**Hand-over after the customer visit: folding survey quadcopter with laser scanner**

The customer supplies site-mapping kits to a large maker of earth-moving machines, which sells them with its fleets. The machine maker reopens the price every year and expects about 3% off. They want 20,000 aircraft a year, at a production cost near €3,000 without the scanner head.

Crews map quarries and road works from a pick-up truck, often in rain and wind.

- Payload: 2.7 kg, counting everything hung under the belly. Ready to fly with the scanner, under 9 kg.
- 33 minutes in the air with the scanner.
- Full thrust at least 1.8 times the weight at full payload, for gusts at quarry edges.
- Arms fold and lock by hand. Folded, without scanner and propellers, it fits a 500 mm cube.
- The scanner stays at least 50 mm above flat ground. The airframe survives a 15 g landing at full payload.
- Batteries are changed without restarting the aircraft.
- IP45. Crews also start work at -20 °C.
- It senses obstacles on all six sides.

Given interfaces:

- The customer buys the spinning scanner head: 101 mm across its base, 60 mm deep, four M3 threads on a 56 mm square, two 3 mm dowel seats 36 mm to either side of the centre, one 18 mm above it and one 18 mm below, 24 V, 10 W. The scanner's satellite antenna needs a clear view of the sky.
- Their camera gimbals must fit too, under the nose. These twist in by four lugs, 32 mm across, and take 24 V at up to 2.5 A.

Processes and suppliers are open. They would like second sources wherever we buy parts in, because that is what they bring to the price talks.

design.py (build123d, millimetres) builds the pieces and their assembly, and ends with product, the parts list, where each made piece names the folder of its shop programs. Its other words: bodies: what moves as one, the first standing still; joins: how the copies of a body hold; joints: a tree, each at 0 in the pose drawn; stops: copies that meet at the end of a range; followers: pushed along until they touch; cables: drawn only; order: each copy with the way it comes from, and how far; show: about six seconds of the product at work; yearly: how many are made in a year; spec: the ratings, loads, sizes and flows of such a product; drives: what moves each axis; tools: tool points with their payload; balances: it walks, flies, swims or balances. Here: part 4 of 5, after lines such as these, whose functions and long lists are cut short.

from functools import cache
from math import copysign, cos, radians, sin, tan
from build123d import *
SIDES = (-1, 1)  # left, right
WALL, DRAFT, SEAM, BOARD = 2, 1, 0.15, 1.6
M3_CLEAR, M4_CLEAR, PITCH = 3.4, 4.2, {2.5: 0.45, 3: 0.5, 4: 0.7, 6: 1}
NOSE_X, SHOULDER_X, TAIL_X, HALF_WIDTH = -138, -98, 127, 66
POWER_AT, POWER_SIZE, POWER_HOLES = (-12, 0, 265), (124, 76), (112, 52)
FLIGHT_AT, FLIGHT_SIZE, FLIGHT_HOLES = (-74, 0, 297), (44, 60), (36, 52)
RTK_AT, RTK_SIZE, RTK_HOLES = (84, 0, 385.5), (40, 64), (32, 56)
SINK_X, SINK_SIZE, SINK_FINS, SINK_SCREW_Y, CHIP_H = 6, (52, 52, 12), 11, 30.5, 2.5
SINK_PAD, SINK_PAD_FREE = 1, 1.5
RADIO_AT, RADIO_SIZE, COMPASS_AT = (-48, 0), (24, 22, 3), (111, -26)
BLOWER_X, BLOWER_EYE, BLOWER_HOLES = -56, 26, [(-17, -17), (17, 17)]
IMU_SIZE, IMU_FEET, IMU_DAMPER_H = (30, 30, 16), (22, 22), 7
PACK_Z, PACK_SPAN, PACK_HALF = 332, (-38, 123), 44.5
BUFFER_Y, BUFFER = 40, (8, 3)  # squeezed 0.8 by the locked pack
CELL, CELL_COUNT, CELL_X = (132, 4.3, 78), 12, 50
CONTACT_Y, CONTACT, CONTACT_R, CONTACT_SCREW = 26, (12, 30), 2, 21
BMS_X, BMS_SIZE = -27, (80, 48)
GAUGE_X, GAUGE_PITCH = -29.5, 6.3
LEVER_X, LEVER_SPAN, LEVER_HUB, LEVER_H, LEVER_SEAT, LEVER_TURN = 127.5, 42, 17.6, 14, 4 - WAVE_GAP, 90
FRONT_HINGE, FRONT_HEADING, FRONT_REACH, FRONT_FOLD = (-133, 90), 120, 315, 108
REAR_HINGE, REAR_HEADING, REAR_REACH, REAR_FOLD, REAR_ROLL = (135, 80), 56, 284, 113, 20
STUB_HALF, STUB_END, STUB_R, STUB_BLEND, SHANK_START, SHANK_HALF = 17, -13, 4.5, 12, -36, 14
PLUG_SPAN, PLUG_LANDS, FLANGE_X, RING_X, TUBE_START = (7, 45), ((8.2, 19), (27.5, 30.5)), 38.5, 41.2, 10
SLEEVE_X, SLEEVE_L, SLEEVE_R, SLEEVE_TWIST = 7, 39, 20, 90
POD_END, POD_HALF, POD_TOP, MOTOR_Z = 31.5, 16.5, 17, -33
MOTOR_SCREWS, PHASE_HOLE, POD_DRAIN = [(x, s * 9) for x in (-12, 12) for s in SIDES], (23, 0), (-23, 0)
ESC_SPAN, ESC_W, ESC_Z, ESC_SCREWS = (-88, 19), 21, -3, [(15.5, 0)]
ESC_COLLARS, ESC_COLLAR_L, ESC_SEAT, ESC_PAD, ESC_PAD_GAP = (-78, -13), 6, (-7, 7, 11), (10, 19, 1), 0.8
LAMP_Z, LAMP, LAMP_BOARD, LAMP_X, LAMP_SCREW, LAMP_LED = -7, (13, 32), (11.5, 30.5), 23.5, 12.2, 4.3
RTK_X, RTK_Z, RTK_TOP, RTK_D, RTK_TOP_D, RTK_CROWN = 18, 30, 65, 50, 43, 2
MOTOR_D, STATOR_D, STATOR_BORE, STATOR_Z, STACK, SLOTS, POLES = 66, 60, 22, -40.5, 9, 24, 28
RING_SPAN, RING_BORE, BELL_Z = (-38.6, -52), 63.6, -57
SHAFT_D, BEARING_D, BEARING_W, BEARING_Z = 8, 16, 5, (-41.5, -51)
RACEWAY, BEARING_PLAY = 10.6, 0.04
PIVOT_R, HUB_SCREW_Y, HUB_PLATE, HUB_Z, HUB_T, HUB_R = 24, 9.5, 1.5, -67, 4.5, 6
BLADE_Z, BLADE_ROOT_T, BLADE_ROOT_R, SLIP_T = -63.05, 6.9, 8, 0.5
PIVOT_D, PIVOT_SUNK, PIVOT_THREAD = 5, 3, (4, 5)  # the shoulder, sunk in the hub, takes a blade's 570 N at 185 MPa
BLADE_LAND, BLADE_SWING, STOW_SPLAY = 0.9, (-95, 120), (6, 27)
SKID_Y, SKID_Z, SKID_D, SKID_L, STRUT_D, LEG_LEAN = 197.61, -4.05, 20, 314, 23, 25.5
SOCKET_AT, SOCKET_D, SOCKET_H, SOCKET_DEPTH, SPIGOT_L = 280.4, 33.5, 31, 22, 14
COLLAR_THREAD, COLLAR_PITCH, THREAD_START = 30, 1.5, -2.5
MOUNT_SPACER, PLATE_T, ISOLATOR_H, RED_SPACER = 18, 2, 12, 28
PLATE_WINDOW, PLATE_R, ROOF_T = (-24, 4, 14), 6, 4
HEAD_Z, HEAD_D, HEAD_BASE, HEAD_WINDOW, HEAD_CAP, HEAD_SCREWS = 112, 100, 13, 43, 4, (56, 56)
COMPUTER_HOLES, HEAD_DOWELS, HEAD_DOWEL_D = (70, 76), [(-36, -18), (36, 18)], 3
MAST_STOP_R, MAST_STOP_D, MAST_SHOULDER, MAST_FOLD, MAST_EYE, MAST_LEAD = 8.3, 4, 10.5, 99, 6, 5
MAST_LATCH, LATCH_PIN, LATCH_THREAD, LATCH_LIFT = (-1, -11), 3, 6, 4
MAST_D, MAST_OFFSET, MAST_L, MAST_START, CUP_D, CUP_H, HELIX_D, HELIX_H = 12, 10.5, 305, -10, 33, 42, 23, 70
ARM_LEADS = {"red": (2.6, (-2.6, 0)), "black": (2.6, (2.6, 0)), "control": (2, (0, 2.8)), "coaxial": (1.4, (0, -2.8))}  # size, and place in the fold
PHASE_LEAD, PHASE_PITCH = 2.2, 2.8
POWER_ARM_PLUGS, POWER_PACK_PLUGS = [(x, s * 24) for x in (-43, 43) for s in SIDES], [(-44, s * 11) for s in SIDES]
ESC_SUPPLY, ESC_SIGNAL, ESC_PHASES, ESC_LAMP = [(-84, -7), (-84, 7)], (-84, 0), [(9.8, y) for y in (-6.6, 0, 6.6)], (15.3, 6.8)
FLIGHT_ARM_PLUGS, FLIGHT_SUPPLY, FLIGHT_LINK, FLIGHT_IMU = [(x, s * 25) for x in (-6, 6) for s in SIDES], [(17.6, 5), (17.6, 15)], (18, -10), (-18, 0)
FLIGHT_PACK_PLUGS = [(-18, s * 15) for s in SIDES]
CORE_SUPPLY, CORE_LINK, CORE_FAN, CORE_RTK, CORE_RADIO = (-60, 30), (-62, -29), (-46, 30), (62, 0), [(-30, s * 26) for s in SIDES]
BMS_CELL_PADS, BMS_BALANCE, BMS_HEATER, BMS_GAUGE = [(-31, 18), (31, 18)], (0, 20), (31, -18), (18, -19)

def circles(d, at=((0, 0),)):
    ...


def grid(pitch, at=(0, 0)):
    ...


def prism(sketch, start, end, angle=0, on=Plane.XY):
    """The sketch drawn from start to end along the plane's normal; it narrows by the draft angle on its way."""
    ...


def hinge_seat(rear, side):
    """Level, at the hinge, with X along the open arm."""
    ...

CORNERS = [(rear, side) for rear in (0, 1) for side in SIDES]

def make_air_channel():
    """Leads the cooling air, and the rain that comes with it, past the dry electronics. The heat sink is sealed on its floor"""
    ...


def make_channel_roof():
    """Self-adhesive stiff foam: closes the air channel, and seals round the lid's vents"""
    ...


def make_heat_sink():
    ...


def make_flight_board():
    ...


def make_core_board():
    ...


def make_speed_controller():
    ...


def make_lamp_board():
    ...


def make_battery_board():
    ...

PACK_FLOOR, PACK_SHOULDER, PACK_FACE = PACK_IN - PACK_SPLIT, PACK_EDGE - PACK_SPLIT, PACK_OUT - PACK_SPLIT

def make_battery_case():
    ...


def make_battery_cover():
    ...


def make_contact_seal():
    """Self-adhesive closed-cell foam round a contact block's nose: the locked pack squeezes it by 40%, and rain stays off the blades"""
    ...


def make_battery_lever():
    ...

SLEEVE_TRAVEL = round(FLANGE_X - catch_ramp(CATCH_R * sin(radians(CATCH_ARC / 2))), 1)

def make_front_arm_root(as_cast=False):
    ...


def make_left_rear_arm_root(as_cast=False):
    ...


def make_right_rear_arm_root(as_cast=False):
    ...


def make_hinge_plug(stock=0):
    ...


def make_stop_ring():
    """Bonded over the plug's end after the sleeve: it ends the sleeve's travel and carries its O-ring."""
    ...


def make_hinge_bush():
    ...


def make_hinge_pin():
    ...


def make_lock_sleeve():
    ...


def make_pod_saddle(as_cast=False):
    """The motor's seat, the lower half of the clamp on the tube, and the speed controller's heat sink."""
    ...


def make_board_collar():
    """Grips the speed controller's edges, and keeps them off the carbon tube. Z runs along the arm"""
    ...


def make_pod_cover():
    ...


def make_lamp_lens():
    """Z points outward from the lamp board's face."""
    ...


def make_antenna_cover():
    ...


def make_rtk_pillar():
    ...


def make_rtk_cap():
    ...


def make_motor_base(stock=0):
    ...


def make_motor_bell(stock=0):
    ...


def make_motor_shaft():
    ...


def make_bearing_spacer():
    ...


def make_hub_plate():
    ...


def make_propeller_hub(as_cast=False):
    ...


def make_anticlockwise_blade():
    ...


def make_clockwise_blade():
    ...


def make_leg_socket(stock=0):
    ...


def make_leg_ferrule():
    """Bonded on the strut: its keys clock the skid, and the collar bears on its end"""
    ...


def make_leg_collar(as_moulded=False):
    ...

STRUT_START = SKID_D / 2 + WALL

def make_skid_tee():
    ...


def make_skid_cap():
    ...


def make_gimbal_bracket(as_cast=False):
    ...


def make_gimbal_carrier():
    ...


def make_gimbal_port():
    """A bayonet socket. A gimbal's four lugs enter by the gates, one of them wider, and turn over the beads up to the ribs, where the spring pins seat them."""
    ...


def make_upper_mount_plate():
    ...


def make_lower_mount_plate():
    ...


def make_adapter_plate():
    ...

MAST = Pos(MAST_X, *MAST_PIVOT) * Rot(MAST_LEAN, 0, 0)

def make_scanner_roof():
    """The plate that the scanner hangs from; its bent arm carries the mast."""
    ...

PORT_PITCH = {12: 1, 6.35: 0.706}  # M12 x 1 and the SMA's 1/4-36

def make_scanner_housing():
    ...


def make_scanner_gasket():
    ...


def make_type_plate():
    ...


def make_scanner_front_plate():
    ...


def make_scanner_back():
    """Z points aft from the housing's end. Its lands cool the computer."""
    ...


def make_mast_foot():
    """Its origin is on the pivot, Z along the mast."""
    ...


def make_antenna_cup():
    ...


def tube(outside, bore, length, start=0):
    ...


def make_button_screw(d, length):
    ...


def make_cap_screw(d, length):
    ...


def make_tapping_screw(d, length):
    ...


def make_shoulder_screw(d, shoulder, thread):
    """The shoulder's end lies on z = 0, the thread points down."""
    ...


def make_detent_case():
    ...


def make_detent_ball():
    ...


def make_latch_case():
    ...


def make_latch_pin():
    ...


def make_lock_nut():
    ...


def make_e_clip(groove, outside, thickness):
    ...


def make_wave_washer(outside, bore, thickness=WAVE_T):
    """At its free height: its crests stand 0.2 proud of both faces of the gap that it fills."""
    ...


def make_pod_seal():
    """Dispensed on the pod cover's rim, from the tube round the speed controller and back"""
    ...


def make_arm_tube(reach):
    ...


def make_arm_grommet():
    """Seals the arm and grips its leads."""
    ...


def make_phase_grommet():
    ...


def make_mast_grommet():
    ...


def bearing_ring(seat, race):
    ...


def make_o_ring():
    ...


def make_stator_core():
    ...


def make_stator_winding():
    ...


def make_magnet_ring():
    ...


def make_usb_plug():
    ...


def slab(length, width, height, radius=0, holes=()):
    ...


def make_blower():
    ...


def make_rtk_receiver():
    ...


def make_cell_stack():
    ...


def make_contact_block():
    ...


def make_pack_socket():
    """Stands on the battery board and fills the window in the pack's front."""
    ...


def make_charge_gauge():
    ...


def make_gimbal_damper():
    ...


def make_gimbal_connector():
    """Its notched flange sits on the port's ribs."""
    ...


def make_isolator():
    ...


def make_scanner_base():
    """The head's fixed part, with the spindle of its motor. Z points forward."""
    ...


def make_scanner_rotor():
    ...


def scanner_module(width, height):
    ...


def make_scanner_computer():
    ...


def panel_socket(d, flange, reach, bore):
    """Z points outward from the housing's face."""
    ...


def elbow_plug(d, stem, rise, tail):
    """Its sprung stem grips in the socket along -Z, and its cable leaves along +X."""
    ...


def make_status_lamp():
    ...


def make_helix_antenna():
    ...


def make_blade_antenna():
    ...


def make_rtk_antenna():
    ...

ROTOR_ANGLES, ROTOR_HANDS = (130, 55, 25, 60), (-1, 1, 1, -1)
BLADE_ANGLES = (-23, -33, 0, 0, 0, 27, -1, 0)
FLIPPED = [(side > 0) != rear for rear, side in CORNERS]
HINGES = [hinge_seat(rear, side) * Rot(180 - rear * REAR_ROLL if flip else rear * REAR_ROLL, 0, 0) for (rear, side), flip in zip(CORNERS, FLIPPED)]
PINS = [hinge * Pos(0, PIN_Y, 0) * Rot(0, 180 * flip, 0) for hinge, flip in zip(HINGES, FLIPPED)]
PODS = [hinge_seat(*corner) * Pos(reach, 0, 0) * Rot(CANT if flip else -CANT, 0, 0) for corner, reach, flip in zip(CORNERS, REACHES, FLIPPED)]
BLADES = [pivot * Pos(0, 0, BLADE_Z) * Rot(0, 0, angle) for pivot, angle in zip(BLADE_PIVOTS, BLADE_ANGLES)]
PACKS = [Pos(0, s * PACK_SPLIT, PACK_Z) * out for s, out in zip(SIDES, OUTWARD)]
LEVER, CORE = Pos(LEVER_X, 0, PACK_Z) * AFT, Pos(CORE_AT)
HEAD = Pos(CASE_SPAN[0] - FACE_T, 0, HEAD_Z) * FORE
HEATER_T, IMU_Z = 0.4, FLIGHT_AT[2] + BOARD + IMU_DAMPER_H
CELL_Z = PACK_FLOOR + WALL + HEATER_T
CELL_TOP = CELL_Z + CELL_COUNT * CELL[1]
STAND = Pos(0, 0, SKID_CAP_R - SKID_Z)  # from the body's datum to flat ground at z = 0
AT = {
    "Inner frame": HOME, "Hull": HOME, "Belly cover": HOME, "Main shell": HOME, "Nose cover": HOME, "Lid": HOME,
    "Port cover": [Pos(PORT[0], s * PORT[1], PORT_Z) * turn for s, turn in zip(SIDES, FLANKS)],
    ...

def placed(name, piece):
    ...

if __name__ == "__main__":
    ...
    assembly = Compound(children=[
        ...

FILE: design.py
        *placed("Flight board", make_flight_board()),  # Flight board
        *placed("Flight board screw", make_tapping_screw(2.2, 6.5)),  # Flight board screw
        *placed("Inertial module damper", tube(6, 2, IMU_DAMPER_H)),  # Inertial module damper
        *placed("Inertial module", slab(*IMU_SIZE, 3)),  # Inertial module
        *placed("Core board", make_core_board()),  # Core board
        *placed("Core board screw", make_tapping_screw(2.2, 6.5)),  # Core board screw
        *placed("Vision processor", slab(17, 17, CHIP_H)),  # Vision processor
        *placed("Radio module", slab(*RADIO_SIZE)),  # Radio module
        *placed("Thermal pad", slab(17, 17, SINK_PAD_FREE)),  # Thermal pad
        *placed("Heat sink", make_heat_sink()),  # Heat sink
        *placed("Air channel", make_air_channel()),  # Air channel
        *placed("Channel roof", make_channel_roof()),  # Channel roof
        *placed("Heat sink spacer", tube(5, 2.5, CHIP_H + SINK_PAD)),  # Heat sink spacer
        *placed("Cooling screw", make_button_screw(2.5, 8)),  # Cooling screw
        *placed("Blower", make_blower()),  # Blower
        *placed("RTK receiver", make_rtk_receiver()),  # RTK receiver

        *placed("RTK receiver screw", make_tapping_screw(2.2, 6.5)),  # RTK receiver screw
        *placed("Compass", slab(10, 14, 3, 1)),  # Compass
        *placed("Contact block", make_contact_block()),  # Contact block
        *placed("Contact block screw", make_button_screw(2.5, 6)),  # Contact block screw
        *placed("Contact seal", make_contact_seal()),  # Contact seal
        *placed("Pack buffer", prism(circles(BUFFER[0]), 0, BUFFER[1])),  # Pack buffer
        *placed("Lever insert", tube(4, 3, 4, -4)),  # Lever insert
        *placed("Lever detent", make_detent_case()),  # Lever detent
        *placed("Lever detent ball", make_detent_ball()),  # Lever detent ball
        *placed("Battery lever", make_battery_lever()),  # Battery lever
        *placed("Lever spring washer", make_wave_washer(9, 4.3, 0.3)),  # Lever spring washer
        *placed("Lever screw", make_shoulder_screw(4, 4, (3, 4))),  # Lever screw
        *placed("Battery case", make_battery_case()),  # Battery case
        *placed("Battery cover", make_battery_cover()),  # Battery cover
        *placed("Charge gauge", make_charge_gauge()),  # Charge gauge
        *placed("Heater film", slab(120, 70, HEATER_T, 4)),  # Heater film
        *placed("Cell stack", make_cell_stack()),  # Cell stack
        *placed("Cell pad", slab(100, 60, PACK_FACE - WALL - CELL_TOP + 0.4, 4)),  # Cell pad
        *placed("Battery board", make_battery_board()),  # Battery board
        *placed("Pack socket", make_pack_socket()),  # Pack socket
        *placed("Front arm root", make_front_arm_root()),  # Front arm root
        *placed("Left rear arm root", make_left_rear_arm_root()),  # Left rear arm root
        *placed("Right rear arm root", make_right_rear_arm_root()),  # Right rear arm root
        *placed("Hinge plug", make_hinge_plug()),  # Hinge plug
        *placed("Arm grommet", make_arm_grommet()),  # Arm grommet
        *placed("Hinge bush", make_hinge_bush()),  # Hinge bush
        *placed("Hinge pin", make_hinge_pin()),  # Hinge pin
        *placed("Hinge clip", make_e_clip(4, 9, 0.7)),  # Hinge clip
        *placed("Sleeve O-ring", make_o_ring()),  # Sleeve O-ring
        *placed("Stop ring", make_stop_ring()),  # Stop ring
        *placed("Lock sleeve", make_lock_sleeve()),  # Lock sleeve
        *placed("Front arm tube", make_arm_tube(FRONT_REACH)),  # Front arm tube
        *placed("Rear arm tube", make_arm_tube(REAR_REACH)),  # Rear arm tube
        *placed("Pod saddle", make_pod_saddle()),  # Pod saddle
        *placed("Pod cover", make_pod_cover()),  # Pod cover
        *placed("Pod seal", make_pod_seal()),  # Pod seal
        *placed("Phase grommet", make_phase_grommet()),  # Phase grommet
        *placed("Clamp screw", make_cap_screw(2.5, 8)),  # Clamp screw
        *placed("Speed controller", make_speed_controller()),  # Speed controller
        *placed("Speed controller screw", make_button_screw(2.5, 6)),  # Speed controller screw
        *placed("Bridge pad", slab(*ESC_PAD, 1)),  # Bridge pad
        *placed("Board collar", make_board_collar()),  # Board collar
        *placed("Lamp lens", make_lamp_lens()),  # Lamp lens
        *placed("Lamp board", make_lamp_board()),  # Lamp board
        *placed("Lamp screw", make_tapping_screw(2.2, 6.5)),  # Lamp screw
        *placed("Antenna cover", make_antenna_cover()),  # Antenna cover
        *placed("Blade antenna", make_blade_antenna()),  # Blade antenna
        *placed("RTK pillar", make_rtk_pillar()),  # RTK pillar
        *placed("RTK cap", make_rtk_cap()),  # RTK cap
        *placed("RTK antenna", make_rtk_antenna()),  # RTK antenna
        *placed("Motor base", make_motor_base()),  # Motor base
        *placed("Stator core", make_stator_core()),  # Stator core
        *placed("Stator winding", make_stator_winding()),  # Stator winding
        *placed("Motor screw", make_button_screw(3, 8)),  # Motor screw
        *placed("Bearing outer ring", bearing_ring(BEARING_D, RACEWAY + BEARING_PLAY)),  # Bearing outer ring
        *placed("Bearing inner ring", bearing_ring(SHAFT_D, RACEWAY)),  # Bearing inner ring
        *placed("Bearing spacer", make_bearing_spacer()),  # Bearing spacer
        *placed("Magnet ring", make_magnet_ring()),  # Magnet ring
        *placed("Motor bell", make_motor_bell()),  # Motor bell
        *placed("Motor shaft", make_motor_shaft()),  # Motor shaft
        *placed("Preload washer", make_wave_washer(10.5, 8.1)),  # Preload washer
        *placed("Shaft washer", tube(10.5, 3.2, 0.8)),  # Shaft washer
        *placed("Shaft screw", make_button_screw(3, 6)),  # Shaft screw
        *placed("Hub plate", make_hub_plate()),  # Hub plate
        *placed("Propeller hub", make_propeller_hub()),  # Propeller hub
        *placed("Hub screw", make_cap_screw(3, 16)),  # Hub screw
        *placed("Clockwise blade", make_clockwise_blade()),  # Clockwise blade
        *placed("Anticlockwise blade", make_anticlockwise_blade()),  # Anticlockwise blade
        *placed("Lower blade washer", tube(12, PIVOT_D + 0.1, SLIP_T)),  # Lower blade washer
        *placed("Upper blade washer", tube(12, PIVOT_D + 0.1, SLIP_T)),  # Upper blade washer
        *placed("Blade spring washer", make_wave_washer(10, PIVOT_D + 0.3)),  # Blade spring washer
        *placed("Blade screw", make_shoulder_screw(PIVOT_D, BELL_Z - HUB_Z + PIVOT_SUNK, PIVOT_THREAD)),  # Blade screw
        *placed("Leg socket", make_leg_socket()),  # Leg socket
        *placed("Leg ferrule", make_leg_ferrule()),  # Leg ferrule
        *placed("Leg collar", make_leg_collar()),  # Leg collar
        *placed("Socket screw", make_button_screw(3, 10)),  # Socket screw
        *placed("Strut", tube(STRUT_D, STRUT_D - 2, SOCKET_AT + SOCKET_DEPTH - STRUT_START)),  # Strut
        *placed("Skid tee", make_skid_tee()),  # Skid tee
        *placed("Skid", tube(SKID_D, SKID_D - 2, SKID_L)),  # Skid
        *placed("Skid cap", make_skid_cap()),  # Skid cap
        *placed("Gimbal bracket", make_gimbal_bracket()),  # Gimbal bracket
        *placed("Gimbal carrier", make_gimbal_carrier()),  # Gimbal carrier
        *placed("Bracket foot screw", make_button_screw(3, 12)),  # Bracket foot screw
        *placed("Bracket ear screw", make_tapping_screw(2.2, 9.5)),  # Bracket ear screw
        *placed("Gimbal damper", make_gimbal_damper()),  # Gimbal damper
        *placed("Gimbal port", make_gimbal_port()),  # Gimbal port
        *placed("Gimbal connector", make_gimbal_connector()),  # Gimbal connector
        *placed("Gimbal port screw", make_tapping_screw(2.2, 9.5)),  # Gimbal port screw
        *placed("Mount spacer", tube(7, 3.2, MOUNT_SPACER)),  # Mount spacer
        *placed("Mount screw", make_cap_screw(3, 30)),  # Mount screw
        *placed("Upper mount plate", make_upper_mount_plate()),  # Upper mount plate
        *placed("Lower mount plate", make_lower_mount_plate()),  # Lower mount plate
        *placed("Isolator", make_isolator()),  # Isolator
        *placed("Upper isolator screw", make_button_screw(3, 6)),  # Upper isolator screw
        *placed("Lower isolator screw", make_button_screw(3, 6)),  # Lower isolator screw
        *placed("Red spacer", tube(5.5, 3, RED_SPACER)),  # Red spacer
        *placed("Upper spacer screw", make_button_screw(3, 8)),  # Upper spacer screw
        *placed("Lower spacer screw", make_button_screw(3, 8)),  # Lower spacer screw
        *placed("Adapter plate", make_adapter_plate()),  # Adapter plate
        *placed("Scanner roof", make_scanner_roof()),  # Scanner roof
        *placed("Roof screw", make_button_screw(3, 10)),  # Roof screw
        *placed("Scanner housing", make_scanner_housing()),  # Scanner housing
        *placed("Scanner gasket", make_scanner_gasket()),  # Scanner gasket
        *placed("Type plate", make_type_plate()),  # Type plate
        *placed("Scanner front plate", make_scanner_front_plate()),  # Scanner front plate
        *placed("Front plate screw", make_button_screw(3, 8)),  # Front plate screw
        *placed("Scanner back", make_scanner_back()),  # Scanner back
        *placed("Back screw", make_cap_screw(3, 12)),  # Back screw
        *placed("Scanner head", make_scanner_base()),  # Scanner head
        *placed("Scanner window", tube(HEAD_D, HEAD_D - 4, HEAD_WINDOW, HEAD_BASE)),  # Scanner window
        *placed("Scanner rotor", make_scanner_rotor()),  # Scanner rotor
        *placed("Head screw", make_button_screw(3, 8)),  # Head screw
        *placed("Head dowel", prism(circles(HEAD_DOWEL_D), 0, 8)),  # Head dowel
        *placed("Scanner inertial unit", scanner_module(30, 20)),  # Scanner inertial unit
        *placed("Scanner receiver", scanner_module(24, 9)),  # Scanner receiver
        *placed("Scanner storage", scanner_module(16, 7)),  # Scanner storage
        *placed("Module screw", make_button_screw(2.5, 6)),  # Module screw
        *placed("Scanner computer", make_scanner_computer()),  # Scanner computer
        *placed("Computer screw", make_button_screw(3, 8)),  # Computer screw
        *placed("Power socket", panel_socket(12, 15, 3, 9)),  # Power socket
        *placed("Power plug", elbow_plug(12, 9.03, 18, 28)),  # Power plug
        *placed("Antenna socket", panel_socket(6.35, 9, 5, 4.5)),  # Antenna socket
        *placed("Antenna plug", elbow_plug(9, 4.53, 12, 24)),  # Antenna plug
        *placed("Status lamp", make_status_lamp()),  # Status lamp
        *placed("Accessory plug", make_usb_plug()),  # Accessory plug
        *placed("Mast foot", make_mast_foot()),  # Mast foot
        *placed("Mast grommet", make_mast_grommet()),  # Mast grommet
        *placed("Mast stop pin", prism(circles(MAST_STOP_D), 0, 8)),  # Mast stop pin
        *placed("Mast latch", make_latch_case()),  # Mast latch
        *placed("Mast latch pin", make_latch_pin()),  # Mast latch pin
        *placed("Mast spring washer", tube(9, 4.3, 0.5)),  # Mast spring washer
        *placed("Mast bolt", make_cap_screw(4, 25)),  # Mast bolt
        *placed("Mast nut", make_lock_nut()),  # Mast nut
        *placed("Mast", tube(MAST_D, MAST_D - 2, MAST_L)),  # Mast
        *placed("Antenna cup", make_antenna_cup()),  # Antenna cup
        *placed("Helix antenna", make_helix_antenna()),  # Helix antenna
    ])


# ---------------------------------------------------------------- product

NYLON = "PA6-GF30"
DIE_CAST = "aluminium A380"
BLEND, FLAME_BLEND, ALUMINIUM, EXTRUDED, SHEET = "PC-ABS", "PC-ABS V0", "aluminium 6061-T6", "aluminium 6063-T6", "aluminium 5052-H32"
GREY, BLACK, PACK_BLACK, BLADE_GREY, CARBON, GLOSS = "#4a4d52 plastic", "#1d1e20 plastic", "#202326 plastic", "#35393e plastic", "#292b2e plastic", "#0b0b0d plastic"
DARK_METAL, BLACK_METAL, ANODISED = "#45484c paint", "#1a1b1d paint", "#1c1c1e"
STATOR = "wound stator for frameless outrunner motor 6009, 24 slots, 130 rpm/V, 48 V 700 W"
LIDAR = "32-channel spinning laser scanner head with its motor, 100 x 60, 24 V 10 W"
BALL_PLUNGER = "smooth spring ball plunger with collar 5 x 6, ball 4, 12 to 18 N"
INDEX_PLUNGER = "miniature spring index plunger M6, pin 3, stroke 4, 4 to 10 N"


def made(folder, material, finish, **more):
    return {"folder": folder, "material": material, "finish": finish, **more}


def standard(name):
    return {"bought": name, **({"finish": "black stainless steel"} if name.startswith(("ISO7380", "ISO4762", "TAPPING")) else {})}


def bought(name, material, finish, grams, **more):
    return {"bought": name, "material": material, "finish": finish, "grams": grams, **more}


def tapped(d, holes, start, end):
    return [{"male": False, "d": d, "pitch": PITCH[d], "from": [x, y, start], "to": [x, y, end]} for x, y in holes]


def stud(d, pitch, length):
    return [{"male": True, "d": d, "pitch": pitch, "from": [0, 0, 0], "to": [0, 0, -length]}]


def collar_thread(male):
    return [{"male": male, "d": COLLAR_THREAD, "pitch": COLLAR_PITCH, "from": [0, 0, THREAD_START], "to": [0, 0, -SPIGOT_L]}]


PIECES = {
    "Inner frame": made("inner_frame", DIE_CAST, DARK_METAL),
    "Hull": made("hull", NYLON, GREY),
    "Belly cover": made("belly_cover", BLEND, GREY),
    "Main shell": made("main_shell", NYLON, GREY),
    "Nose cover": made("nose_cover", BLEND, GREY),
    "Lid": made("lid", BLEND, GREY),
    "Lid gasket": made("lid_gasket", "foam", "#55585c rubber"),
    "Port cover": made("port_cover", "silicone", "#55585c rubber"),
    "Duct floor": made("duct_floor", "foam", "black foam"),
    "Nose seal": bought("form-in-place polyurethane foam gasket bead 1.8 x 0.85", "foam", "#55585c rubber", 0.3),
    "Floor seal": bought("form-in-place polyurethane foam gasket bead 1.5 x 0.85", "foam", "#55585c rubber", 0.1),
    "Trunk gland": bought("split closed-cell foam cable gland for an opening 26 x 44", "foam", "black foam", 0.8),
    "Belly grommet": bought("slit grommet 12 x 3 for flat cable", "silicone", "black rubber", 0.2),
    "Belly connector": bought("sealed keyed wire-to-wire connector, 2 power and 20 signal poles, 24 V 4 A", "PBT and brass", BLACK, 3),
    "Upper root screw": standard("ISO7380 M3x6"),
    "Lower root screw": standard("ISO7380 M3x8"),
    "Belly screw": standard("ISO7380 M3x8"),
    "Shell screw": standard("TAPPING 2.9x9.5"),
    "Nose screw": standard("TAPPING 2.2x9.5"),
    "Lid screw": standard("TAPPING 2.2x6.5"),
    "Shell screw seal": bought("sealing washer 2.9 x 6 x 0.5", "rubber EPDM", "black rubber", 0.02),
    "Nose screw seal": bought("sealing washer 2.2 x 4.5 x 0.5", "rubber EPDM", "black rubber", 0.01),
    "Lid screw seal": bought("sealing washer 2.2 x 4.5 x 0.5", "rubber EPDM", "black rubber", 0.01),
    "Vent mesh": bought("water-repellent woven stainless vent mesh 48 x 16, self-adhesive rim", "stainless steel", "blackened steel", 0.4),
    "Intake mesh": bought("water-repellent woven stainless vent mesh 11 x 56, self-adhesive rim", "stainless steel", "blackened steel", 0.4),
    "Beacon": bought("LED strobe module with dome, 5 V 1 W", "polycarbonate", "clear", 3),
    "Power button": bought("sealed push button 15 mm, 5 V", "plastic", GREY, 3),
    "USB socket": bought("sealed USB-C panel receptacle, 24 V 4 A", "stainless steel", "nickel", 1.5),
    "Sensor bar": made("sensor_bar", SHEET, "aluminium"),
    "Sensor bar screw": standard("TAPPING 2.2x6.5"),
    "Side sensor bar": made("side_sensor_bar", SHEET, "aluminium"),
    "Stereo camera": bought("global-shutter camera module 13 x 13, sealed lens, 3.3 V 0.3 W", "glass and plastic", GLOSS, 3),
    "Corner camera": bought("global-shutter barrel camera 12 x 15, sealed lens, 3.3 V 0.3 W", "glass and plastic", GLOSS, 3),
    "Ranger": bought("infrared time-of-flight range sensor, 0.1 to 8 m, 3.3 V 0.3 W", "plastic", "#141012 plastic", 4),
    "Floodlamp": bought("LED lamp module 17 mm with lens, 5 V 1 W", "polycarbonate", "clear", 4),
    "Pilot camera": bought("wide-angle camera module, 145 degrees, 5 V 1 W", "glass and plastic", GLOSS, 18),
    "Power board": made("power_board", "FR4", "green"),
    "Power board screw": standard("ISO7380 M3x8"),
    "Flight board": made("flight_board", "FR4", "green"),
    "Flight board screw": standard("TAPPING 2.2x6.5"),
    "Inertial module damper": bought("self-adhesive silicone gel damper 6 x 7", "silicone", "blue rubber", 0.2),
    "Inertial module": bought("dual inertial measurement unit with barometers, 3.3 V 1 W", "aluminium", "aluminium", 35),
    "Core board": made("core_board", "FR4", "green"),
    "Core board screw": standard("TAPPING 2.2x6.5"),
    "Vision processor": bought("vision processor chip with stacked memory and boot flash, BGA 17 x 17, 8 W", "silicon and epoxy", BLACK, 2),
    "Radio module": bought("shielded two-antenna radio module for control and video, 2.4 and 5.8 GHz, USB, 5 V 2 W", "FR4 and steel", "nickel", 4),
    "Thermal pad": bought("soft thermal pad 17 x 17 x 1.5", "silicone", "grey rubber", 1.3),
    "Heat sink": made("heat_sink", EXTRUDED, "aluminium"),
    "Air channel": made("air_channel", BLEND, BLACK),
    "Channel roof": made("channel_roof", "foam", "black foam"),
    "Heat sink spacer": bought("solder-on round spacer M2.5 x 3.5, threaded, outside 5", "tinned brass", "nickel", 0.4, threads=tapped(2.5, [(0, 0)], CHIP_H + SINK_PAD, 0)),
    "Cooling screw": standard("ISO7380 M2.5x8"),
    "Blower": bought("radial blower fan 40 x 40 x 10, potted, closed case, 12 V 1.5 W", "PBT", BLACK, 14, threads=tapped(2.5, BLOWER_HOLES, 0, 10)),
    "RTK receiver": bought("dual-antenna RTK GNSS receiver module 40 x 64, 5 V 1.5 W", "FR4 and steel", "nickel", 22),
    "RTK receiver screw": standard("TAPPING 2.2x6.5"),
    "Compass": bought("dual three-axis magnetometer module, 3.3 V 0.02 W", "FR4", "green", 1),
    "Contact block": bought("blade battery connector, 5 poles, 60 V 60 A, plug half", "PBT and copper", BLACK, 14, threads=tapped(2.5, [(0, s * CONTACT_SCREW) for s in SIDES], 0, -6)),
    "Contact block screw": standard("ISO7380 M2.5x6"),
    "Contact seal": made("contact_seal", "foam", "black foam"),
    "Pack buffer": bought("self-adhesive bumper 8 x 3, 30 Shore A", "silicone", "black rubber", 0.2),
    "Lever insert": standard("INSERT M3x4"),
    "Lever detent": bought(BALL_PLUNGER, "stainless steel", "steel", 0.4),
    "Lever detent ball": bought(BALL_PLUNGER, "hardened stainless steel", "steel", 0.3),
    "Battery lever": made("battery_lever", NYLON, BLACK),
    "Lever spring washer": bought("wave spring washer 9 x 4.3 x 0.3, 100 N", "stainless spring steel", "steel", 0.12, flexible=True),
    "Lever screw": bought("shoulder screw 4 x 4, M3 x 4, stainless", "stainless steel", "blackened steel", 1.2, threads=stud(3, PITCH[3], 4)),
    "Battery case": made("battery_case", FLAME_BLEND, PACK_BLACK),
    "Battery cover": made("battery_cover", FLAME_BLEND, PACK_BLACK),
    "Charge gauge": bought("membrane keypad with one key and four LEDs, 3.3 V", "polyester", PACK_BLACK, 1),
    "Heater film": bought("polyimide heater film 120 x 70, 48 V 40 W, with thermistor and thermal fuse", "polyimide", "orange plastic", 5),
    "Cell stack": bought("lithium polymer pouch cells, 12 in series, 45.6 V 5.935 Ah, with thermistor", "lithium polymer", "aluminium", 1170),
    "Cell pad": bought("self-adhesive foam pad 100 x 60 x 9", "foam", "black foam", 3),
    "Battery board": made("battery_board", "FR4", "green"),
    "Pack socket": bought("blade battery connector, 5 poles, 60 V 60 A, socket half", "PBT and copper", BLACK, 9),
    "Front arm root": made("front_arm_root", DIE_CAST, DARK_METAL),
    "Left rear arm root": made("left_rear_arm_root", DIE_CAST, DARK_METAL),
    "Right rear arm root": made("right_rear_arm_root", DIE_CAST, DARK_METAL),
    "Hinge plug": made("hinge_plug", DIE_CAST, DARK_METAL),
    "Arm grommet": bought("four-hole cable grommet 13", "rubber EPDM", "black rubber", 1.1),
    "Hinge bush": bought("steel-backed dry flanged bush 5 x 7 x 6, flange 10 x 1", "steel lined with bronze", "steel", 1.1),
    "Hinge pin": made("hinge_pin", "stainless steel 304", "stainless steel"),
    "Hinge clip": standard("DIN6799 4"),
    "Sleeve O-ring": standard("ORING 32.5x1.5"),
    "Stop ring": made("stop_ring", NYLON, BLACK),
    "Lock sleeve": made("lock_sleeve", NYLON, BLACK),
    "Front arm tube": bought("roll-wrapped carbon fibre tube 25 x 23 x 300, cut and drilled", "carbon fibre", CARBON, 35),
    "Rear arm tube": bought("roll-wrapped carbon fibre tube 25 x 23 x 269, cut and drilled", "carbon fibre", CARBON, 31),
    "Pod saddle": made("pod_saddle", DIE_CAST, BLACK_METAL),
    "Pod cover": made("pod_cover", NYLON, BLACK),
    "Pod seal": bought("form-in-place polyurethane foam gasket bead 1.9 x 0.85", "foam", "black rubber", 0.1),
    "Phase grommet": bought("three-hole cable grommet 10 x 5", "silicone", "black rubber", 0.2),
    "Clamp screw": standard("ISO4762 M2.5x8"),
    "Speed controller": made("speed_controller", "FR4", "green"),
    "Speed controller screw": standard("ISO7380 M2.5x6"),
    "Bridge pad": bought("soft insulating thermal pad 10 x 19 x 1", "silicone", "grey rubber", 0.6),
    "Board collar": made("board_collar", "silicone", "grey rubber"),
    "Lamp lens": made("lamp_lens", "PC", "clear"),
    "Lamp board": made("lamp_board", "FR4", "white"),
    "Lamp screw": standard("TAPPING 2.2x6.5"),
    "Antenna cover": made("antenna_cover", BLEND, BLACK),
    "Blade antenna": bought("dual-band dipole antenna, 2.4 and 5.8 GHz", "FR4", "green", 3),
    "RTK pillar": made("rtk_pillar", BLEND, BLACK),
    "RTK cap": made("rtk_cap", BLEND, BLACK),
    "RTK antenna": bought("multi-band GNSS helix antenna element 42 x 28 with amplifier, 3.3 V 0.1 W", "polyimide and FR4", "copper", 14),
    "Motor base": made("motor_base", DIE_CAST, BLACK_METAL),
    "Stator core": bought(STATOR, "laminated silicon steel", "steel", 80),
    "Stator winding": bought(STATOR, "copper", "copper", 42),
    "Motor screw": standard("ISO7380 M3x8"),
    "Bearing outer ring": standard("BEARING 688"),
    "Bearing inner ring": standard("BEARING 688"),
    "Bearing spacer": made("bearing_spacer", ALUMINIUM, "aluminium"),
    "Magnet ring": bought("rotor ring with 28 magnets for frameless outrunner motor 6009", "steel and neodymium", "blackened steel", 42),
    "Motor bell": made("motor_bell", DIE_CAST, BLACK_METAL),
    "Motor shaft": made("motor_shaft", "stainless steel 303", "stainless steel"),
    "Preload washer": bought("wave spring washer 10.5 x 8.1 x 0.15, 15 N", "stainless spring steel", "steel", 0.05, flexible=True),
    "Shaft washer": bought("large washer 3.2 x 10.5 x 0.8, stainless", "stainless steel", "steel", 0.5),
    "Shaft screw": standard("ISO7380 M3x6"),
    "Hub plate": made("hub_plate", SHEET, ANODISED),
    "Propeller hub": made("propeller_hub", DIE_CAST, BLACK_METAL),
    "Hub screw": standard("ISO4762 M3x16"),
    "Clockwise blade": made("clockwise_blade", NYLON, BLADE_GREY),
    "Anticlockwise blade": made("anticlockwise_blade", NYLON, BLADE_GREY),
    "Lower blade washer": bought("ptfe washer 5.1 x 12 x 0.5", "PTFE", BLACK, 0.1),
    "Upper blade washer": bought("ptfe washer 5.1 x 12 x 0.5", "PTFE", BLACK, 0.1),
    "Blade spring washer": bought("wave spring washer 10 x 5.3 x 0.15, 15 N", "stainless spring steel", "steel", 0.06, flexible=True),
    "Blade screw": bought("shoulder screw 5 x 13, M4 x 5, stainless", "stainless steel", "steel", 3.3, threads=stud(4, PITCH[4], PIVOT_THREAD[1])),
    "Leg socket": made("leg_socket", DIE_CAST, DARK_METAL, threads=collar_thread(True)),
    "Leg ferrule": made("leg_ferrule", NYLON, BLACK),
    "Leg collar": made("leg_collar", NYLON, BLACK, threads=collar_thread(False)),
    "Socket screw": standard("ISO7380 M3x10") | {"finish": "black zinc flake steel"},  # class 10.9
    "Strut": bought("roll-wrapped carbon fibre tube 23 x 21 x 290.4", "carbon fibre", CARBON, 31),
    "Skid tee": made("skid_tee", NYLON, BLACK),
    "Skid": bought("roll-wrapped carbon fibre tube 20 x 18 x 314", "carbon fibre", CARBON, 29),
    "Skid cap": made("skid_cap", "rubber EPDM", "black rubber"),
    "Gimbal bracket": made("gimbal_bracket", DIE_CAST, BLACK_METAL),
    "Gimbal carrier": made("gimbal_carrier", DIE_CAST, BLACK_METAL),
    "Bracket foot screw": standard("ISO7380 M3x12"),
    "Bracket ear screw": standard("TAPPING 2.2x9.5"),
    "Gimbal damper": bought("gimbal damper ball 15 mm with pull tail", "silicone", "black rubber", 1.5),
    "Gimbal port": made("gimbal_port", NYLON, BLACK),
    "Gimbal connector": bought("round spring-pin connector 22 mm, 24 V 4 A", "PBT and brass", BLACK, 6),
    "Gimbal port screw": standard("TAPPING 2.2x9.5"),
    "Mount spacer": bought("aluminium round spacer M3 x 18, plain, outside 7", "aluminium", ANODISED, 1.5),
    "Mount screw": standard("ISO4762 M3x30"),
    "Upper mount plate": made("upper_mount_plate", SHEET, ANODISED),
    "Lower mount plate": made("lower_mount_plate", SHEET, ANODISED),
    "Isolator": bought("waisted rubber buffer mount 14 x 12 M3, two tapped holes", "rubber bonded to steel", "black rubber", 4, threads=tapped(3, [(0, 0)], 0, 5) + tapped(3, [(0, 0)], ISOLATOR_H, ISOLATOR_H - 5)),
    "Upper isolator screw": standard("ISO7380 M3x6"),
    "Lower isolator screw": standard("ISO7380 M3x6"),
    "Red spacer": bought("aluminium round spacer M3 x 28, threaded, outside 5.5", "aluminium", "#b8322a paint", 1.4, threads=tapped(3, [(0, 0)], 0, RED_SPACER)),
    "Upper spacer screw": standard("ISO7380 M3x8"),
    "Lower spacer screw": standard("ISO7380 M3x8"),
    "Adapter plate": made("adapter_plate", SHEET, ANODISED),
    "Scanner roof": made("scanner_roof", SHEET, "aluminium"),
    "Roof screw": standard("ISO7380 M3x10"),
    "Scanner housing": made("scanner_housing", EXTRUDED, "aluminium"),
    "Scanner gasket": made("scanner_gasket", "silicone", "grey rubber"),
    "Type plate": made("type_plate", SHEET, "aluminium"),
    "Scanner front plate": made("scanner_front_plate", SHEET, "aluminium"),
    "Front plate screw": standard("ISO7380 M3x8"),
    "Scanner back": made("scanner_back", ALUMINIUM, "aluminium"),
    "Back screw": standard("ISO4762 M3x12"),
    "Scanner head": bought(LIDAR, "aluminium", "aluminium", 330, threads=tapped(3, grid(HEAD_SCREWS), 0, 7)),
    "Scanner window": bought(LIDAR, "polycarbonate", GLOSS, 40),
    "Scanner rotor": bought(LIDAR, "aluminium", ANODISED, 430),
    "Head screw": standard("ISO7380 M3x8"),
    "Head dowel": standard("ISO2338 3x8"),
    "Scanner inertial unit": bought("survey-grade MEMS inertial measurement unit, 5 V 1 W", "aluminium", "#b8322a paint", 40),
    "Scanner receiver": bought("multi-band GNSS receiver module, 3.3 V 1 W", "FR4 and steel", "nickel", 20),
    "Scanner storage": bought("solid-state storage module 256 GB, 3.3 V 1 W", "FR4 and plastic", BLACK, 8),
    "Module screw": standard("ISO7380 M2.5x6"),
    "Scanner computer": bought("single-board computer 78 x 84, 9 to 36 V 7 W", "FR4 and aluminium", "green", 85),
    "Computer screw": standard("ISO7380 M3x8"),
    "Power socket": bought("push-pull panel socket M12, 6 poles, 24 V 4 A", "brass", "chrome", 8, threads=stud(12, PORT_PITCH[12], 8)),
    "Power plug": bought("push-pull elbow plug, 6 poles, 24 V 4 A", "brass", "chrome", 18),
    "Antenna socket": bought("SMA panel socket, 1/4-36", "brass", "nickel", 3, threads=stud(6.35, PORT_PITCH[6.35], 8)),
    "Antenna plug": bought("SMA elbow plug, push-on", "brass", "nickel", 5),
    "Status lamp": bought("panel LED 5 mm, 3.3 V", "polycarbonate", "#d8f0e0 plastic", 0.3),
    "Accessory plug": bought("USB-C cable plug, 24 V 4 A", "PVC and steel", BLACK, 3),
    "Mast foot": made("mast_foot", EXTRUDED, "aluminium"),
    "Mast grommet": bought("cable grommet 5 x 2.6", "rubber EPDM", "black rubber", 0.1),
    "Mast stop pin": standard("ISO2338 4x8"),
    "Mast latch": bought(INDEX_PLUNGER, "stainless steel", "blackened steel", 3, threads=stud(LATCH_THREAD, PITCH[LATCH_THREAD], ROOF_T - 0.2)),
    "Mast latch pin": bought(INDEX_PLUNGER, "hardened stainless steel", "blackened steel", 3),
    "Mast spring washer": standard("DIN137 M4"),
    "Mast bolt": standard("ISO4762 M4x25"),
    "Mast nut": standard("ISO10511 M4"),
    "Mast": bought("roll-wrapped carbon fibre tube 12 x 10 x 305", "carbon fibre", CARBON, 16),
    "Antenna cup": made("antenna_cup", BLEND, GREY),
    "Helix antenna": bought("multi-band GNSS helix antenna 23 x 70", "plastic", GLOSS, 24),
}


def names(piece, k=0, of=1):
    """The copies of a piece; with k and of, those of one arm, blade, leg or pack."""
    count = len(AT[piece]) // of
    return [f"{piece}-{k * count + n + 1}" for n in range(count)]


def every(pieces, k=0, of=1):
    return [name for piece in pieces for name in names(piece, k, of)]


def place_of(copy):
    piece, _, number = copy.rpartition("-")
    return AT[piece][int(number) - 1]


def point(frame, x=0, y=0, z=0):
    return [round(v, 3) for v in (frame * Pos(x, y, z)).position]


def heading(frame, way=(0, 0, 1)):
    return [round(v, 6) for v in (frame * Pos(way)).position - frame.position]


ARMS, HALVES = ("front left", "front right", "rear left", "rear right"), ("left", "right")
ROOTS, TUBES = every(["Front arm root", "Left rear arm root", "Right rear arm root"]), every(["Front arm tube", "Rear arm tube"])
BLADE_NAMES = names("Clockwise blade", 0, 2) + names("Anticlockwise blade") + names("Clockwise blade", 1, 2)
BLADE_JOINTS = [f"{arm} blade {n}" for arm in ARMS for n in (1, 2)]
AERIALS = [every(["Blade antenna", "Antenna cover"], k, 2) for k in (0, 1)] + [every(["RTK pillar", "RTK antenna", "RTK cap"], k, 2) for k in (0, 1)]
ON_ARM = ["Hinge plug", "Stop ring", "Arm grommet", "Phase grommet", "Hinge bush", "Sleeve O-ring", "Pod saddle", "Pod cover", "Pod seal", "Clamp screw", "Speed controller", "Speed controller screw",
          "Bridge pad", "Board collar", "Lamp lens", "Lamp board", "Lamp screw", "Motor base", "Stator core", "Stator winding", "Motor screw", "Bearing outer ring", "Bearing spacer"]
ON_ROTOR = ["Magnet ring", "Motor bell", "Motor shaft", "Bearing inner ring", "Preload washer", "Shaft washer", "Shaft screw", "Hub plate", "Propeller hub", "Hub screw",
            "Lower blade washer", "Upper blade washer", "Blade spring washer", "Blade screw"]
IN_PACK = ["Battery case", "Battery cover", "Charge gauge", "Heater film", "Cell stack", "Cell pad", "Battery board", "Pack socket"]

bodies = {"body": ["Inner frame-1"], "lever": ["Battery lever-1"], "detent ball": ["Lever detent ball-1"], "latch pin": ["Mast latch pin-1"],
          "scanner rotor": ["Scanner rotor-1"], "mast": every(["Mast foot", "Mast grommet", "Mast", "Antenna cup", "Helix antenna"])}
joints = [
    {"name": "battery lock", "type": "hinge", "on": "body", "moves": "lever", "at": point(LEVER), "axis": [1, 0, 0], "range": [0, LEVER_TURN], "holds_by": ["Lever detent ball-1", "Battery lever-1"]},
    {"name": "lever detent", "type": "slide", "on": "body", "moves": "detent ball", "at": point(AT["Lever detent ball"][0]), "axis": [1, 0, 0], "range": [-1, 0]},
    {"name": "scanner", "type": "hinge", "on": "body", "moves": "scanner rotor", "at": point(HEAD), "axis": [1, 0, 0]},
    # The latch springs into the mast's foot and keeps the mast upright, out of the propeller's disc.
    {"name": "mast latch", "type": "slide", "on": "body", "moves": "latch pin", "at": point(AT["Mast latch"][0]), "axis": [1, 0, 0], "range": [0, LATCH_LIFT]},
    {"name": "mast fold", "type": "hinge", "on": "body", "moves": "mast", "at": point(MAST), "axis": [1, 0, 0], "range": [0, MAST_FOLD],
     "after": {"mast latch": LATCH_LIFT}, "holds_by": ["Mast latch pin-1", "Mast foot-1"]}]
stops = [{"joint": joint, "at": at, "between": between} for joint, end, between in (
    ("battery lock", LEVER_TURN, ["Battery lever-1", "Main shell-1"]), ("mast fold", MAST_FOLD, ["Mast foot-1", "Mast stop pin-1"])) for at in (0, end)]
drives = [{"joint": "scanner", "by": ["Scanner head-1", "Scanner rotor-1"], "rated": 0.02, "peak": 0.05, "speed": 20 * 360}]


def stowed(k, folded=False):
    """One arm with its blades laid together along it and its sleeve drawn back."""
    (rear, side), arm = CORNERS[k], ARMS[k]
    across = side * (REAR_HEADING if rear else FRONT_HEADING) - ROTOR_ANGLES[k] + 90 + STOW_SPLAY[rear] * (-1 if FLIPPED[k] else 1)
    pose = {f"{arm} rotor": across, BLADE_JOINTS[2 * k]: 90 - BLADE_ANGLES[2 * k], BLADE_JOINTS[2 * k + 1]: -90 - BLADE_ANGLES[2 * k + 1],
            f"{arm} sleeve.turn": -SLEEVE_TWIST, f"{arm} sleeve.slide": SLEEVE_TRAVEL}
    return pose | ({f"{arm} fold": REAR_FOLD} if folded else {})


for k, (arm, (rear, side), hinge) in enumerate(zip(ARMS, CORNERS, HINGES)):
    sleeve, plug, fold = f"Lock sleeve-{k + 1}", f"Hinge plug-{k + 1}", REAR_FOLD if rear else FRONT_FOLD
    first = {} if rear else ({"mast latch": LATCH_LIFT, "mast fold": MAST_FOLD} if side < 0 else {}) | stowed(k + 2, True)
    bodies |= {f"{arm} arm": [TUBES[k]] + every(ON_ARM, k, 4) + AERIALS[k], f"{arm} sleeve": [sleeve], f"{arm} rotor": every(ON_ROTOR, k, 4)}
    joints += [
        {"name": f"{arm} fold", "type": "hinge", "on": "body", "moves": f"{arm} arm", "at": point(PINS[k]), "axis": heading(hinge), "range": [0, fold],
         "after": first | stowed(k), "holds_by": [sleeve, ROOTS[k]]},
        {"name": f"{arm} sleeve", "type": "turn-slide", "on": f"{arm} arm", "moves": f"{arm} sleeve", "at": point(hinge, RING_X), "axis": heading(hinge, (1, 0, 0)),
         "range": {"slide": [0, SLEEVE_TRAVEL], "turn": [-SLEEVE_TWIST, 0]}, "after": {f"{arm} sleeve.turn": -SLEEVE_TWIST}, "holds_by": [f"Sleeve O-ring-{k + 1}", sleeve]},
        {"name": f"{arm} rotor", "type": "hinge", "on": f"{arm} arm", "moves": f"{arm} rotor", "at": point(PODS[k], z=STATOR_Z), "axis": heading(PODS[k])}]
    stops += [{"joint": f"{arm} fold", "at": at, "between": [plug, ROOTS[k]]} for at in (0, fold)]
    drives.append({"joint": f"{arm} rotor", "by": [f"Stator core-{k + 1}", f"Magnet ring-{k + 1}"], "rated": 0.7, "peak": 1.3, "speed": 4300 * 6})  # 0.073 N m an ampere
    for n in (2 * k, 2 * k + 1):
        swing = sorted(ROTOR_HANDS[k] * end - BLADE_ANGLES[n] for end in BLADE_SWING)
        bodies[BLADE_JOINTS[n]] = [BLADE_NAMES[n]]
        joints.append({"name": BLADE_JOINTS[n], "type": "hinge", "on": f"{arm} rotor", "moves": BLADE_JOINTS[n], "at": point(BLADES[n]), "axis": heading(PODS[k]),
                       "range": swing, "holds_by": [f"Upper blade washer-{n + 1}", BLADE_NAMES[n]]})
for k, half in enumerate(HALVES):
    bodies[f"{half} battery"] = every(IN_PACK, k, 2)
    joints.append({"name": f"{half} battery", "type": "slide", "on": "body", "moves": f"{half} battery", "at": point(PACKS[k]), "axis": [1, 0, 0],
                   "range": [0, TAIL_X - PACK_SPAN[0]], "after": {"battery lock": LEVER_TURN}, "comes_out": True})


def join(first, second, how):
    """Each copy of the first to the copy of the second that it belongs to."""
    first, second = (names(side) if isinstance(side, str) else side for side in (first, second))
    return [[copy, second[n * len(second) // len(first)], how] for n, copy in enumerate(first)]


SENSOR_BARS = every(["Sensor bar", "Side sensor bar"])
WINDOW_COVERS = ["Lid-1", "Belly cover-1"]

joins = [j for first, second, how in (
    # Self-adhesive, or cured on their cover.
    ("Lid gasket", "Lid", "glue"), ("Duct floor", "Lid", "glue"), ("Vent mesh", "Lid", "glue"), ("Intake mesh", "Lid", "glue"),
    ("Nose seal", "Nose cover", "glue"), ("Floor seal", "Main shell", "glue"), ("Pod seal", "Pod cover", "glue"), ("Thermal pad", "Vision processor", "glue"),
    ("Channel roof", "Air channel", "glue"), ("Bridge pad", "Pod saddle", "glue"), ("Pack buffer", "Main shell", "glue"), ("Compass", "Main shell", "glue"), ("Belly connector", "Belly cover", "glue"),
    ("Inertial module damper", "Flight board", "glue"), ("Inertial module damper", "Inertial module", "glue"), ("Contact seal", "Main shell", "glue"),
    ("Heater film", "Battery case", "glue"), ("Cell stack", "Heater film", "glue"), ("Cell pad", "Cell stack", "glue"), ("Type plate", "Scanner housing", "glue"),
    # Bonded all round in their windows with an elastic sealant.
    ("Heat sink", "Air channel", "glue"), ("Air channel", "Blower", "glue"),
    ("Power button", "Lid", "glue"), ("Beacon", WINDOW_COVERS, "glue"), ("USB socket", ["Lid-1"] + WINDOW_COVERS, "glue"), ("Floodlamp", WINDOW_COVERS, "glue"),
    ("Stereo camera", WINDOW_COVERS + ["Main shell-1"] * 2, "glue"), ("Ranger", WINDOW_COVERS + ["Main shell-1"] * 2 + ["Nose cover-1", "Main shell-1"], "glue"),
    ("Corner camera", ["Nose cover-1", "Main shell-1"], "glue"), ("Pilot camera", "Nose cover", "glue"), ("Contact block", "Main shell", "glue"),
    ("Charge gauge", "Battery cover", "glue"), ("Pack socket", "Battery case", "glue"), ("Lamp lens", "Pod cover", "glue"),
    ("Gimbal connector", "Gimbal port", "glue"), ("Status lamp", "Scanner housing", "glue"), ("Lever detent", "Main shell", "glue"),
    # Bonded with epoxy; the sensors in a jig that spaces their lenses.
    ("Stereo camera", SENSOR_BARS, "glue"), ("Floodlamp", "Sensor bar", "glue"), (names("Ranger")[:4], SENSOR_BARS, "glue"),
    (TUBES, "Hinge plug", "glue"), ("Stop ring", "Hinge plug", "glue"),
    (every(["Antenna cover", "RTK pillar"]), "Pod cover", "glue"), ("Blade antenna", names("Pod cover", 0, 2), "glue"),
    ("RTK cap", "RTK pillar", "glue"), ("RTK antenna", "RTK pillar", "glue"), ("Stator core", "Motor base", "glue"), ("Magnet ring", "Motor bell", "glue"),
    ("Leg ferrule", "Strut", "glue"), ("Strut", "Skid tee", "glue"), ("Skid", "Skid tee", "glue"),
    ("Mast", "Mast foot", "glue"), ("Antenna cup", "Mast", "glue"), ("Helix antenna", "Antenna cup", "glue"),
    (every(["Vision processor", "Radio module", "Heat sink spacer"]), "Core board", "solder"), ("Pack socket", "Battery board", "solder"),
    ("Battery cover", "Battery case", "weld"),  # by ultrasound
    ("Pod cover", TUBES, "clamp"),
    ("Hinge bush", "Hinge plug", "press"), ("Motor shaft", "Motor bell", "press"),
    ("Bearing outer ring", "Motor base", "glue"),  # retaining compound
    ("Mast stop pin", "Scanner roof", "press"), ("Head dowel", "Scanner front plate", "press"),
    ("Lever insert", "Main shell", "press"),  # knurled and set hot
    ("Power plug", "Power socket", "press"), ("Antenna plug", "Antenna socket", "press"), ("Accessory plug", ["USB socket-3"], "press"),  # held by their own springs and latches
    # Rubber and foam, squeezed in their seats.
    ("Port cover", "Lid", "press"), ("Trunk gland", "Main shell", "press"), ("Skid cap", "Skid", "press"),
    ("Arm grommet", "Hinge plug", "press"), ("Phase grommet", "Pod saddle", "press"), ("Mast grommet", "Mast foot", "press"),
    ("Belly grommet", "Belly cover", "press"), ("Board collar", TUBES, "press"),
    ("Gimbal damper", "Gimbal bracket", "snap"), ("Gimbal damper", "Gimbal carrier", "snap"),
) for j in join(first, second, how)]


def lead(d, colour, *legs):
    """A cable through legs of (body, frame, points)."""
    way = [(body, Vector(point(STAND * frame, *at))) for body, frame, points in legs for at in points]
    runs = [(b - a).normalized() for (_, a), (_, b) in zip(way, way[1:])]
    turns = [(a + b).normalized() for a, b in zip(runs[:1] + runs, runs + runs[-1:])]
    return {"d": d, "finish": f"{colour} rubber", "through": [[body, list(at), list(turn)] for (body, at), turn in zip(way, turns)]}


def inside(*points):
    return "body", Location(), points


def off_board(at, spot, rise=6, body="body"):
    """A lead's first stretch, straight off a board's plug or pad, from the underside if rise is negative."""
    return body, at if isinstance(at, Location) else Pos(at), [(*spot, BOARD * (rise > 0)), (*spot, BOARD * (rise > 0) + rise)]


def onto(leg):
    return leg[0], leg[1], leg[2][::-1]


# Rails. Packs: 2 x 45.6 V (52.8 full), 76 A peak together, through each pack's 80 A fuse and high-side switch, the contact blocks and XT60 plugs to the power board.
# The power button wakes both packs by way of core board, flight board and each block's signal lead, on which the packs also report to the flight board.
# A pack measures the bus, then raises it softly, so a fresh pack takes over a live bus; a pack whose cells lie 0.3 V under the bus opens, and reports it.
# Every XT60 and XT30 plug has its red lead on the pole that is marked plus.
# 45.6 V, 18 A each: a red and a black 16 AWG lead from an XT30 plug to each speed controller, whose three half bridges feed its stator and whose 12 V rail feeds the arm lamp.
# 24 V 4 A, from the power board by the belly connector, with data from the core board: accessory socket and scanner, whose head drives its own rotor; gimbal connector.
# 12 V 3 A, from the power board: flight board (inertial module, one control lead to each speed controller) and core board
# (radio, blower, RTK receiver, compass, cameras, rangers, lamps, beacons and ports, by one ribbon to each face; coaxial leads to the antennas).
# There are no brakes, encoders or stop button: the speed controllers read the windings, and cut the drive when commands cease.
cables = []
for k, (arm, (rear, side), hinge, pod) in enumerate(zip(ARMS, CORNERS, HINGES, PODS)):
    limb, seat = f"{arm} arm", hinge_seat(rear, side)
    x, y = POWER_ARM_PLUGS[k]

    def fold(kind):
        """A bight in the hull gives the 15 mm that the lead draws through the root as the arm folds."""
        y, z = ARM_LEADS[kind][1]
        return [inside((102 if rear else -106, side * 9 + y, 271 + z)), ("body", seat, [(SHANK_START - 12, y, z), (SHANK_START + 4, y, z), (-8, y, z)]), (limb, seat, [(PLUG_SPAN[0] + 2, y, z), (PLUG_SPAN[1], y, z)])]

    def hull_run(lane):
        aft = [(-30, side * lane, 275), (66, side * lane, 275)]
        return inside((-51, side * lane, 291), (-54, side * lane, 282), *(aft if rear else [(-66, side * lane, 279), (-80, side * lane, 279)]))

    for colour, s, end in zip(("red", "black"), SIDES, ESC_SUPPLY):
        cables.append(lead(2.6, colour, ("body", Pos(POWER_AT), [(x - 2.5 * s * side, y + side * reach, BOARD + 2.6) for reach in (13, 22)]),
                           inside(*[(POWER_AT[0] + x + copysign(run, x), side * (lane + 2 * s), 273) for run, lane in ((14, 52), (32, 36))]),
                           *fold(colour), (limb, pod, [(end[0] - 24, 4 * s, 3), (end[0] - 6, end[1], 2.5), (*end, ESC_Z + BOARD)])))
    cables.append(lead(2, "grey", off_board(FLIGHT_AT, FLIGHT_ARM_PLUGS[k], 7), inside((-52, side * (19 + 3 * rear), 303), (-47, side * (4 + 3 * rear), 298)), hull_run(4 + 3 * rear),
                       *fold("control"), (limb, pod, [(ESC_SIGNAL[0] - 20, 0, 6), (ESC_SIGNAL[0] - 5, 0, 4), (*ESC_SIGNAL, ESC_Z + BOARD)])))
    radio = [("body", Pos(RTK_AT), [(-8, side * 24, BOARD), (-16, side * 24, 7)]), inside((56, side * 44, 390), (42, side * 46, 388.2), (26, side * 46, 388.2), (-36, side * 48, 391), (-50, side * 49, 388))] if rear else [
        off_board(CORE, CORE_RADIO[k], 3), inside((-44, side * 38, 394), (-48, side * 49, 390))]
    cables.append(lead(1.4, "black", *radio, inside((-56, side * 47, 378), (-53, side * (10 + 2 * rear), 335), (-47, side * (10 + 2 * rear), 299)), hull_run(10 + 2 * rear), *fold("coaxial"),
                       (limb, pod, [(-125, 3, 8), (-10, 3, 8), (12, 3, 8), (RTK_X, 3, POD_TOP - WALL)] + [(RTK_X, 3, RTK_Z)] * rear)))
    for n, (at, y) in enumerate(zip(ESC_PHASES, (-8, -5.2, 6))):
        drop = (PHASE_HOLE[0], PHASE_PITCH * (n - 1))
        cables.append(lead(PHASE_LEAD, "black", (limb, pod, [(*at, ESC_Z), (*at, ESC_Z - 4), (12, y, -15), (18, y, -23), (*drop, MOTOR_Z + 4), (*drop, STATOR_Z + 2.7)])))
    for colour, s in zip(("red", "black"), SIDES):
        x, y = ESC_LAMP[0] + s / 2, ESC_LAMP[1]
        cables.append(lead(1, colour, (limb, pod, [(x, y, ESC_Z - 2.9), (x + 0.5, y, ESC_Z - 6), (19, 4.5, LAMP_Z - 2 + s), (LAMP_X - BOARD, 1.5 * s, LAMP_Z)])))
for k, (half, side, pack) in enumerate(zip(HALVES, SIDES, PACKS)):
    cell, board, tabs = f"{half} battery", AT["Battery board"][k], CELL_X - CELL[0] / 2
    x, y = POWER_PACK_PLUGS[k]
    for colour, s, at in zip(("red", "black"), SIDES, BMS_CELL_PADS):
        lane, pole, bight = side * (17 + 2 * s), y - 3.6 * s, 3 * (1 + s)
        cables.append(lead(3.6, colour, inside((-45.5, side * CONTACT_Y + 3 * s * side, PACK_Z - CONTACT_SCREW - 4), (-47, lane + 3 * side, 298), (-55, lane, 289), (-70, lane, 280), (-96 - bight, lane, 280.5),
                                               (-103 - bight, (lane + pole) / 2, 273), (-96 - bight, pole, 266)),
                           ("body", Pos(POWER_AT), [(x - reach, pole, BOARD + 4) for reach in (29, 17)])))
        cables.append(lead(3.6, colour, off_board(board, at, -2.5, cell), (cell, board, [(18 * s, 10, BMS_X + BOARD - tabs + 3)])))
    cables += [lead(2, "grey", ("body", AT["Contact block"][k], [(0, 0, -6), (0, 0, -12)]), inside((-80, side * 22, 328), (-92, side * 16, 318)), onto(off_board(FLIGHT_AT, FLIGHT_PACK_PLUGS[k], 8))),
               lead(1.5, "white", off_board(board, BMS_BALANCE, BMS_X + BOARD - tabs, cell)),
               lead(1.5, "red", off_board(board, BMS_HEATER, -5, cell), (cell, pack, [(tabs - 2, -BMS_HEATER[0], CELL_Z + 0.5), (CELL_X - 60, -BMS_HEATER[0], CELL_Z)])),
               lead(0.3, "orange", off_board(board, BMS_GAUGE, 4, cell), (cell, pack, [(GAUGE_X - 3, -BMS_GAUGE[0], -18), (GAUGE_X - 3, -BMS_GAUGE[0], 15), (GAUGE_X, -BMS_GAUGE[0], PACK_SHOULDER + 1.4)]))]


def to_belly(y):
    """Down the tower to the belly connector, with a bight that lets the cover be lowered and unplugged."""
    return [(-54, y - 46, 379), (-52, y - 36, 368), (-46, y, 330), (-47, y, 297), (-56, y, 283), (-76, y, 278), (-118, y, 270), (-112, y, 265), (-95, y, 263), point(AT["Belly connector"][0], y=y - 4, z=6)]
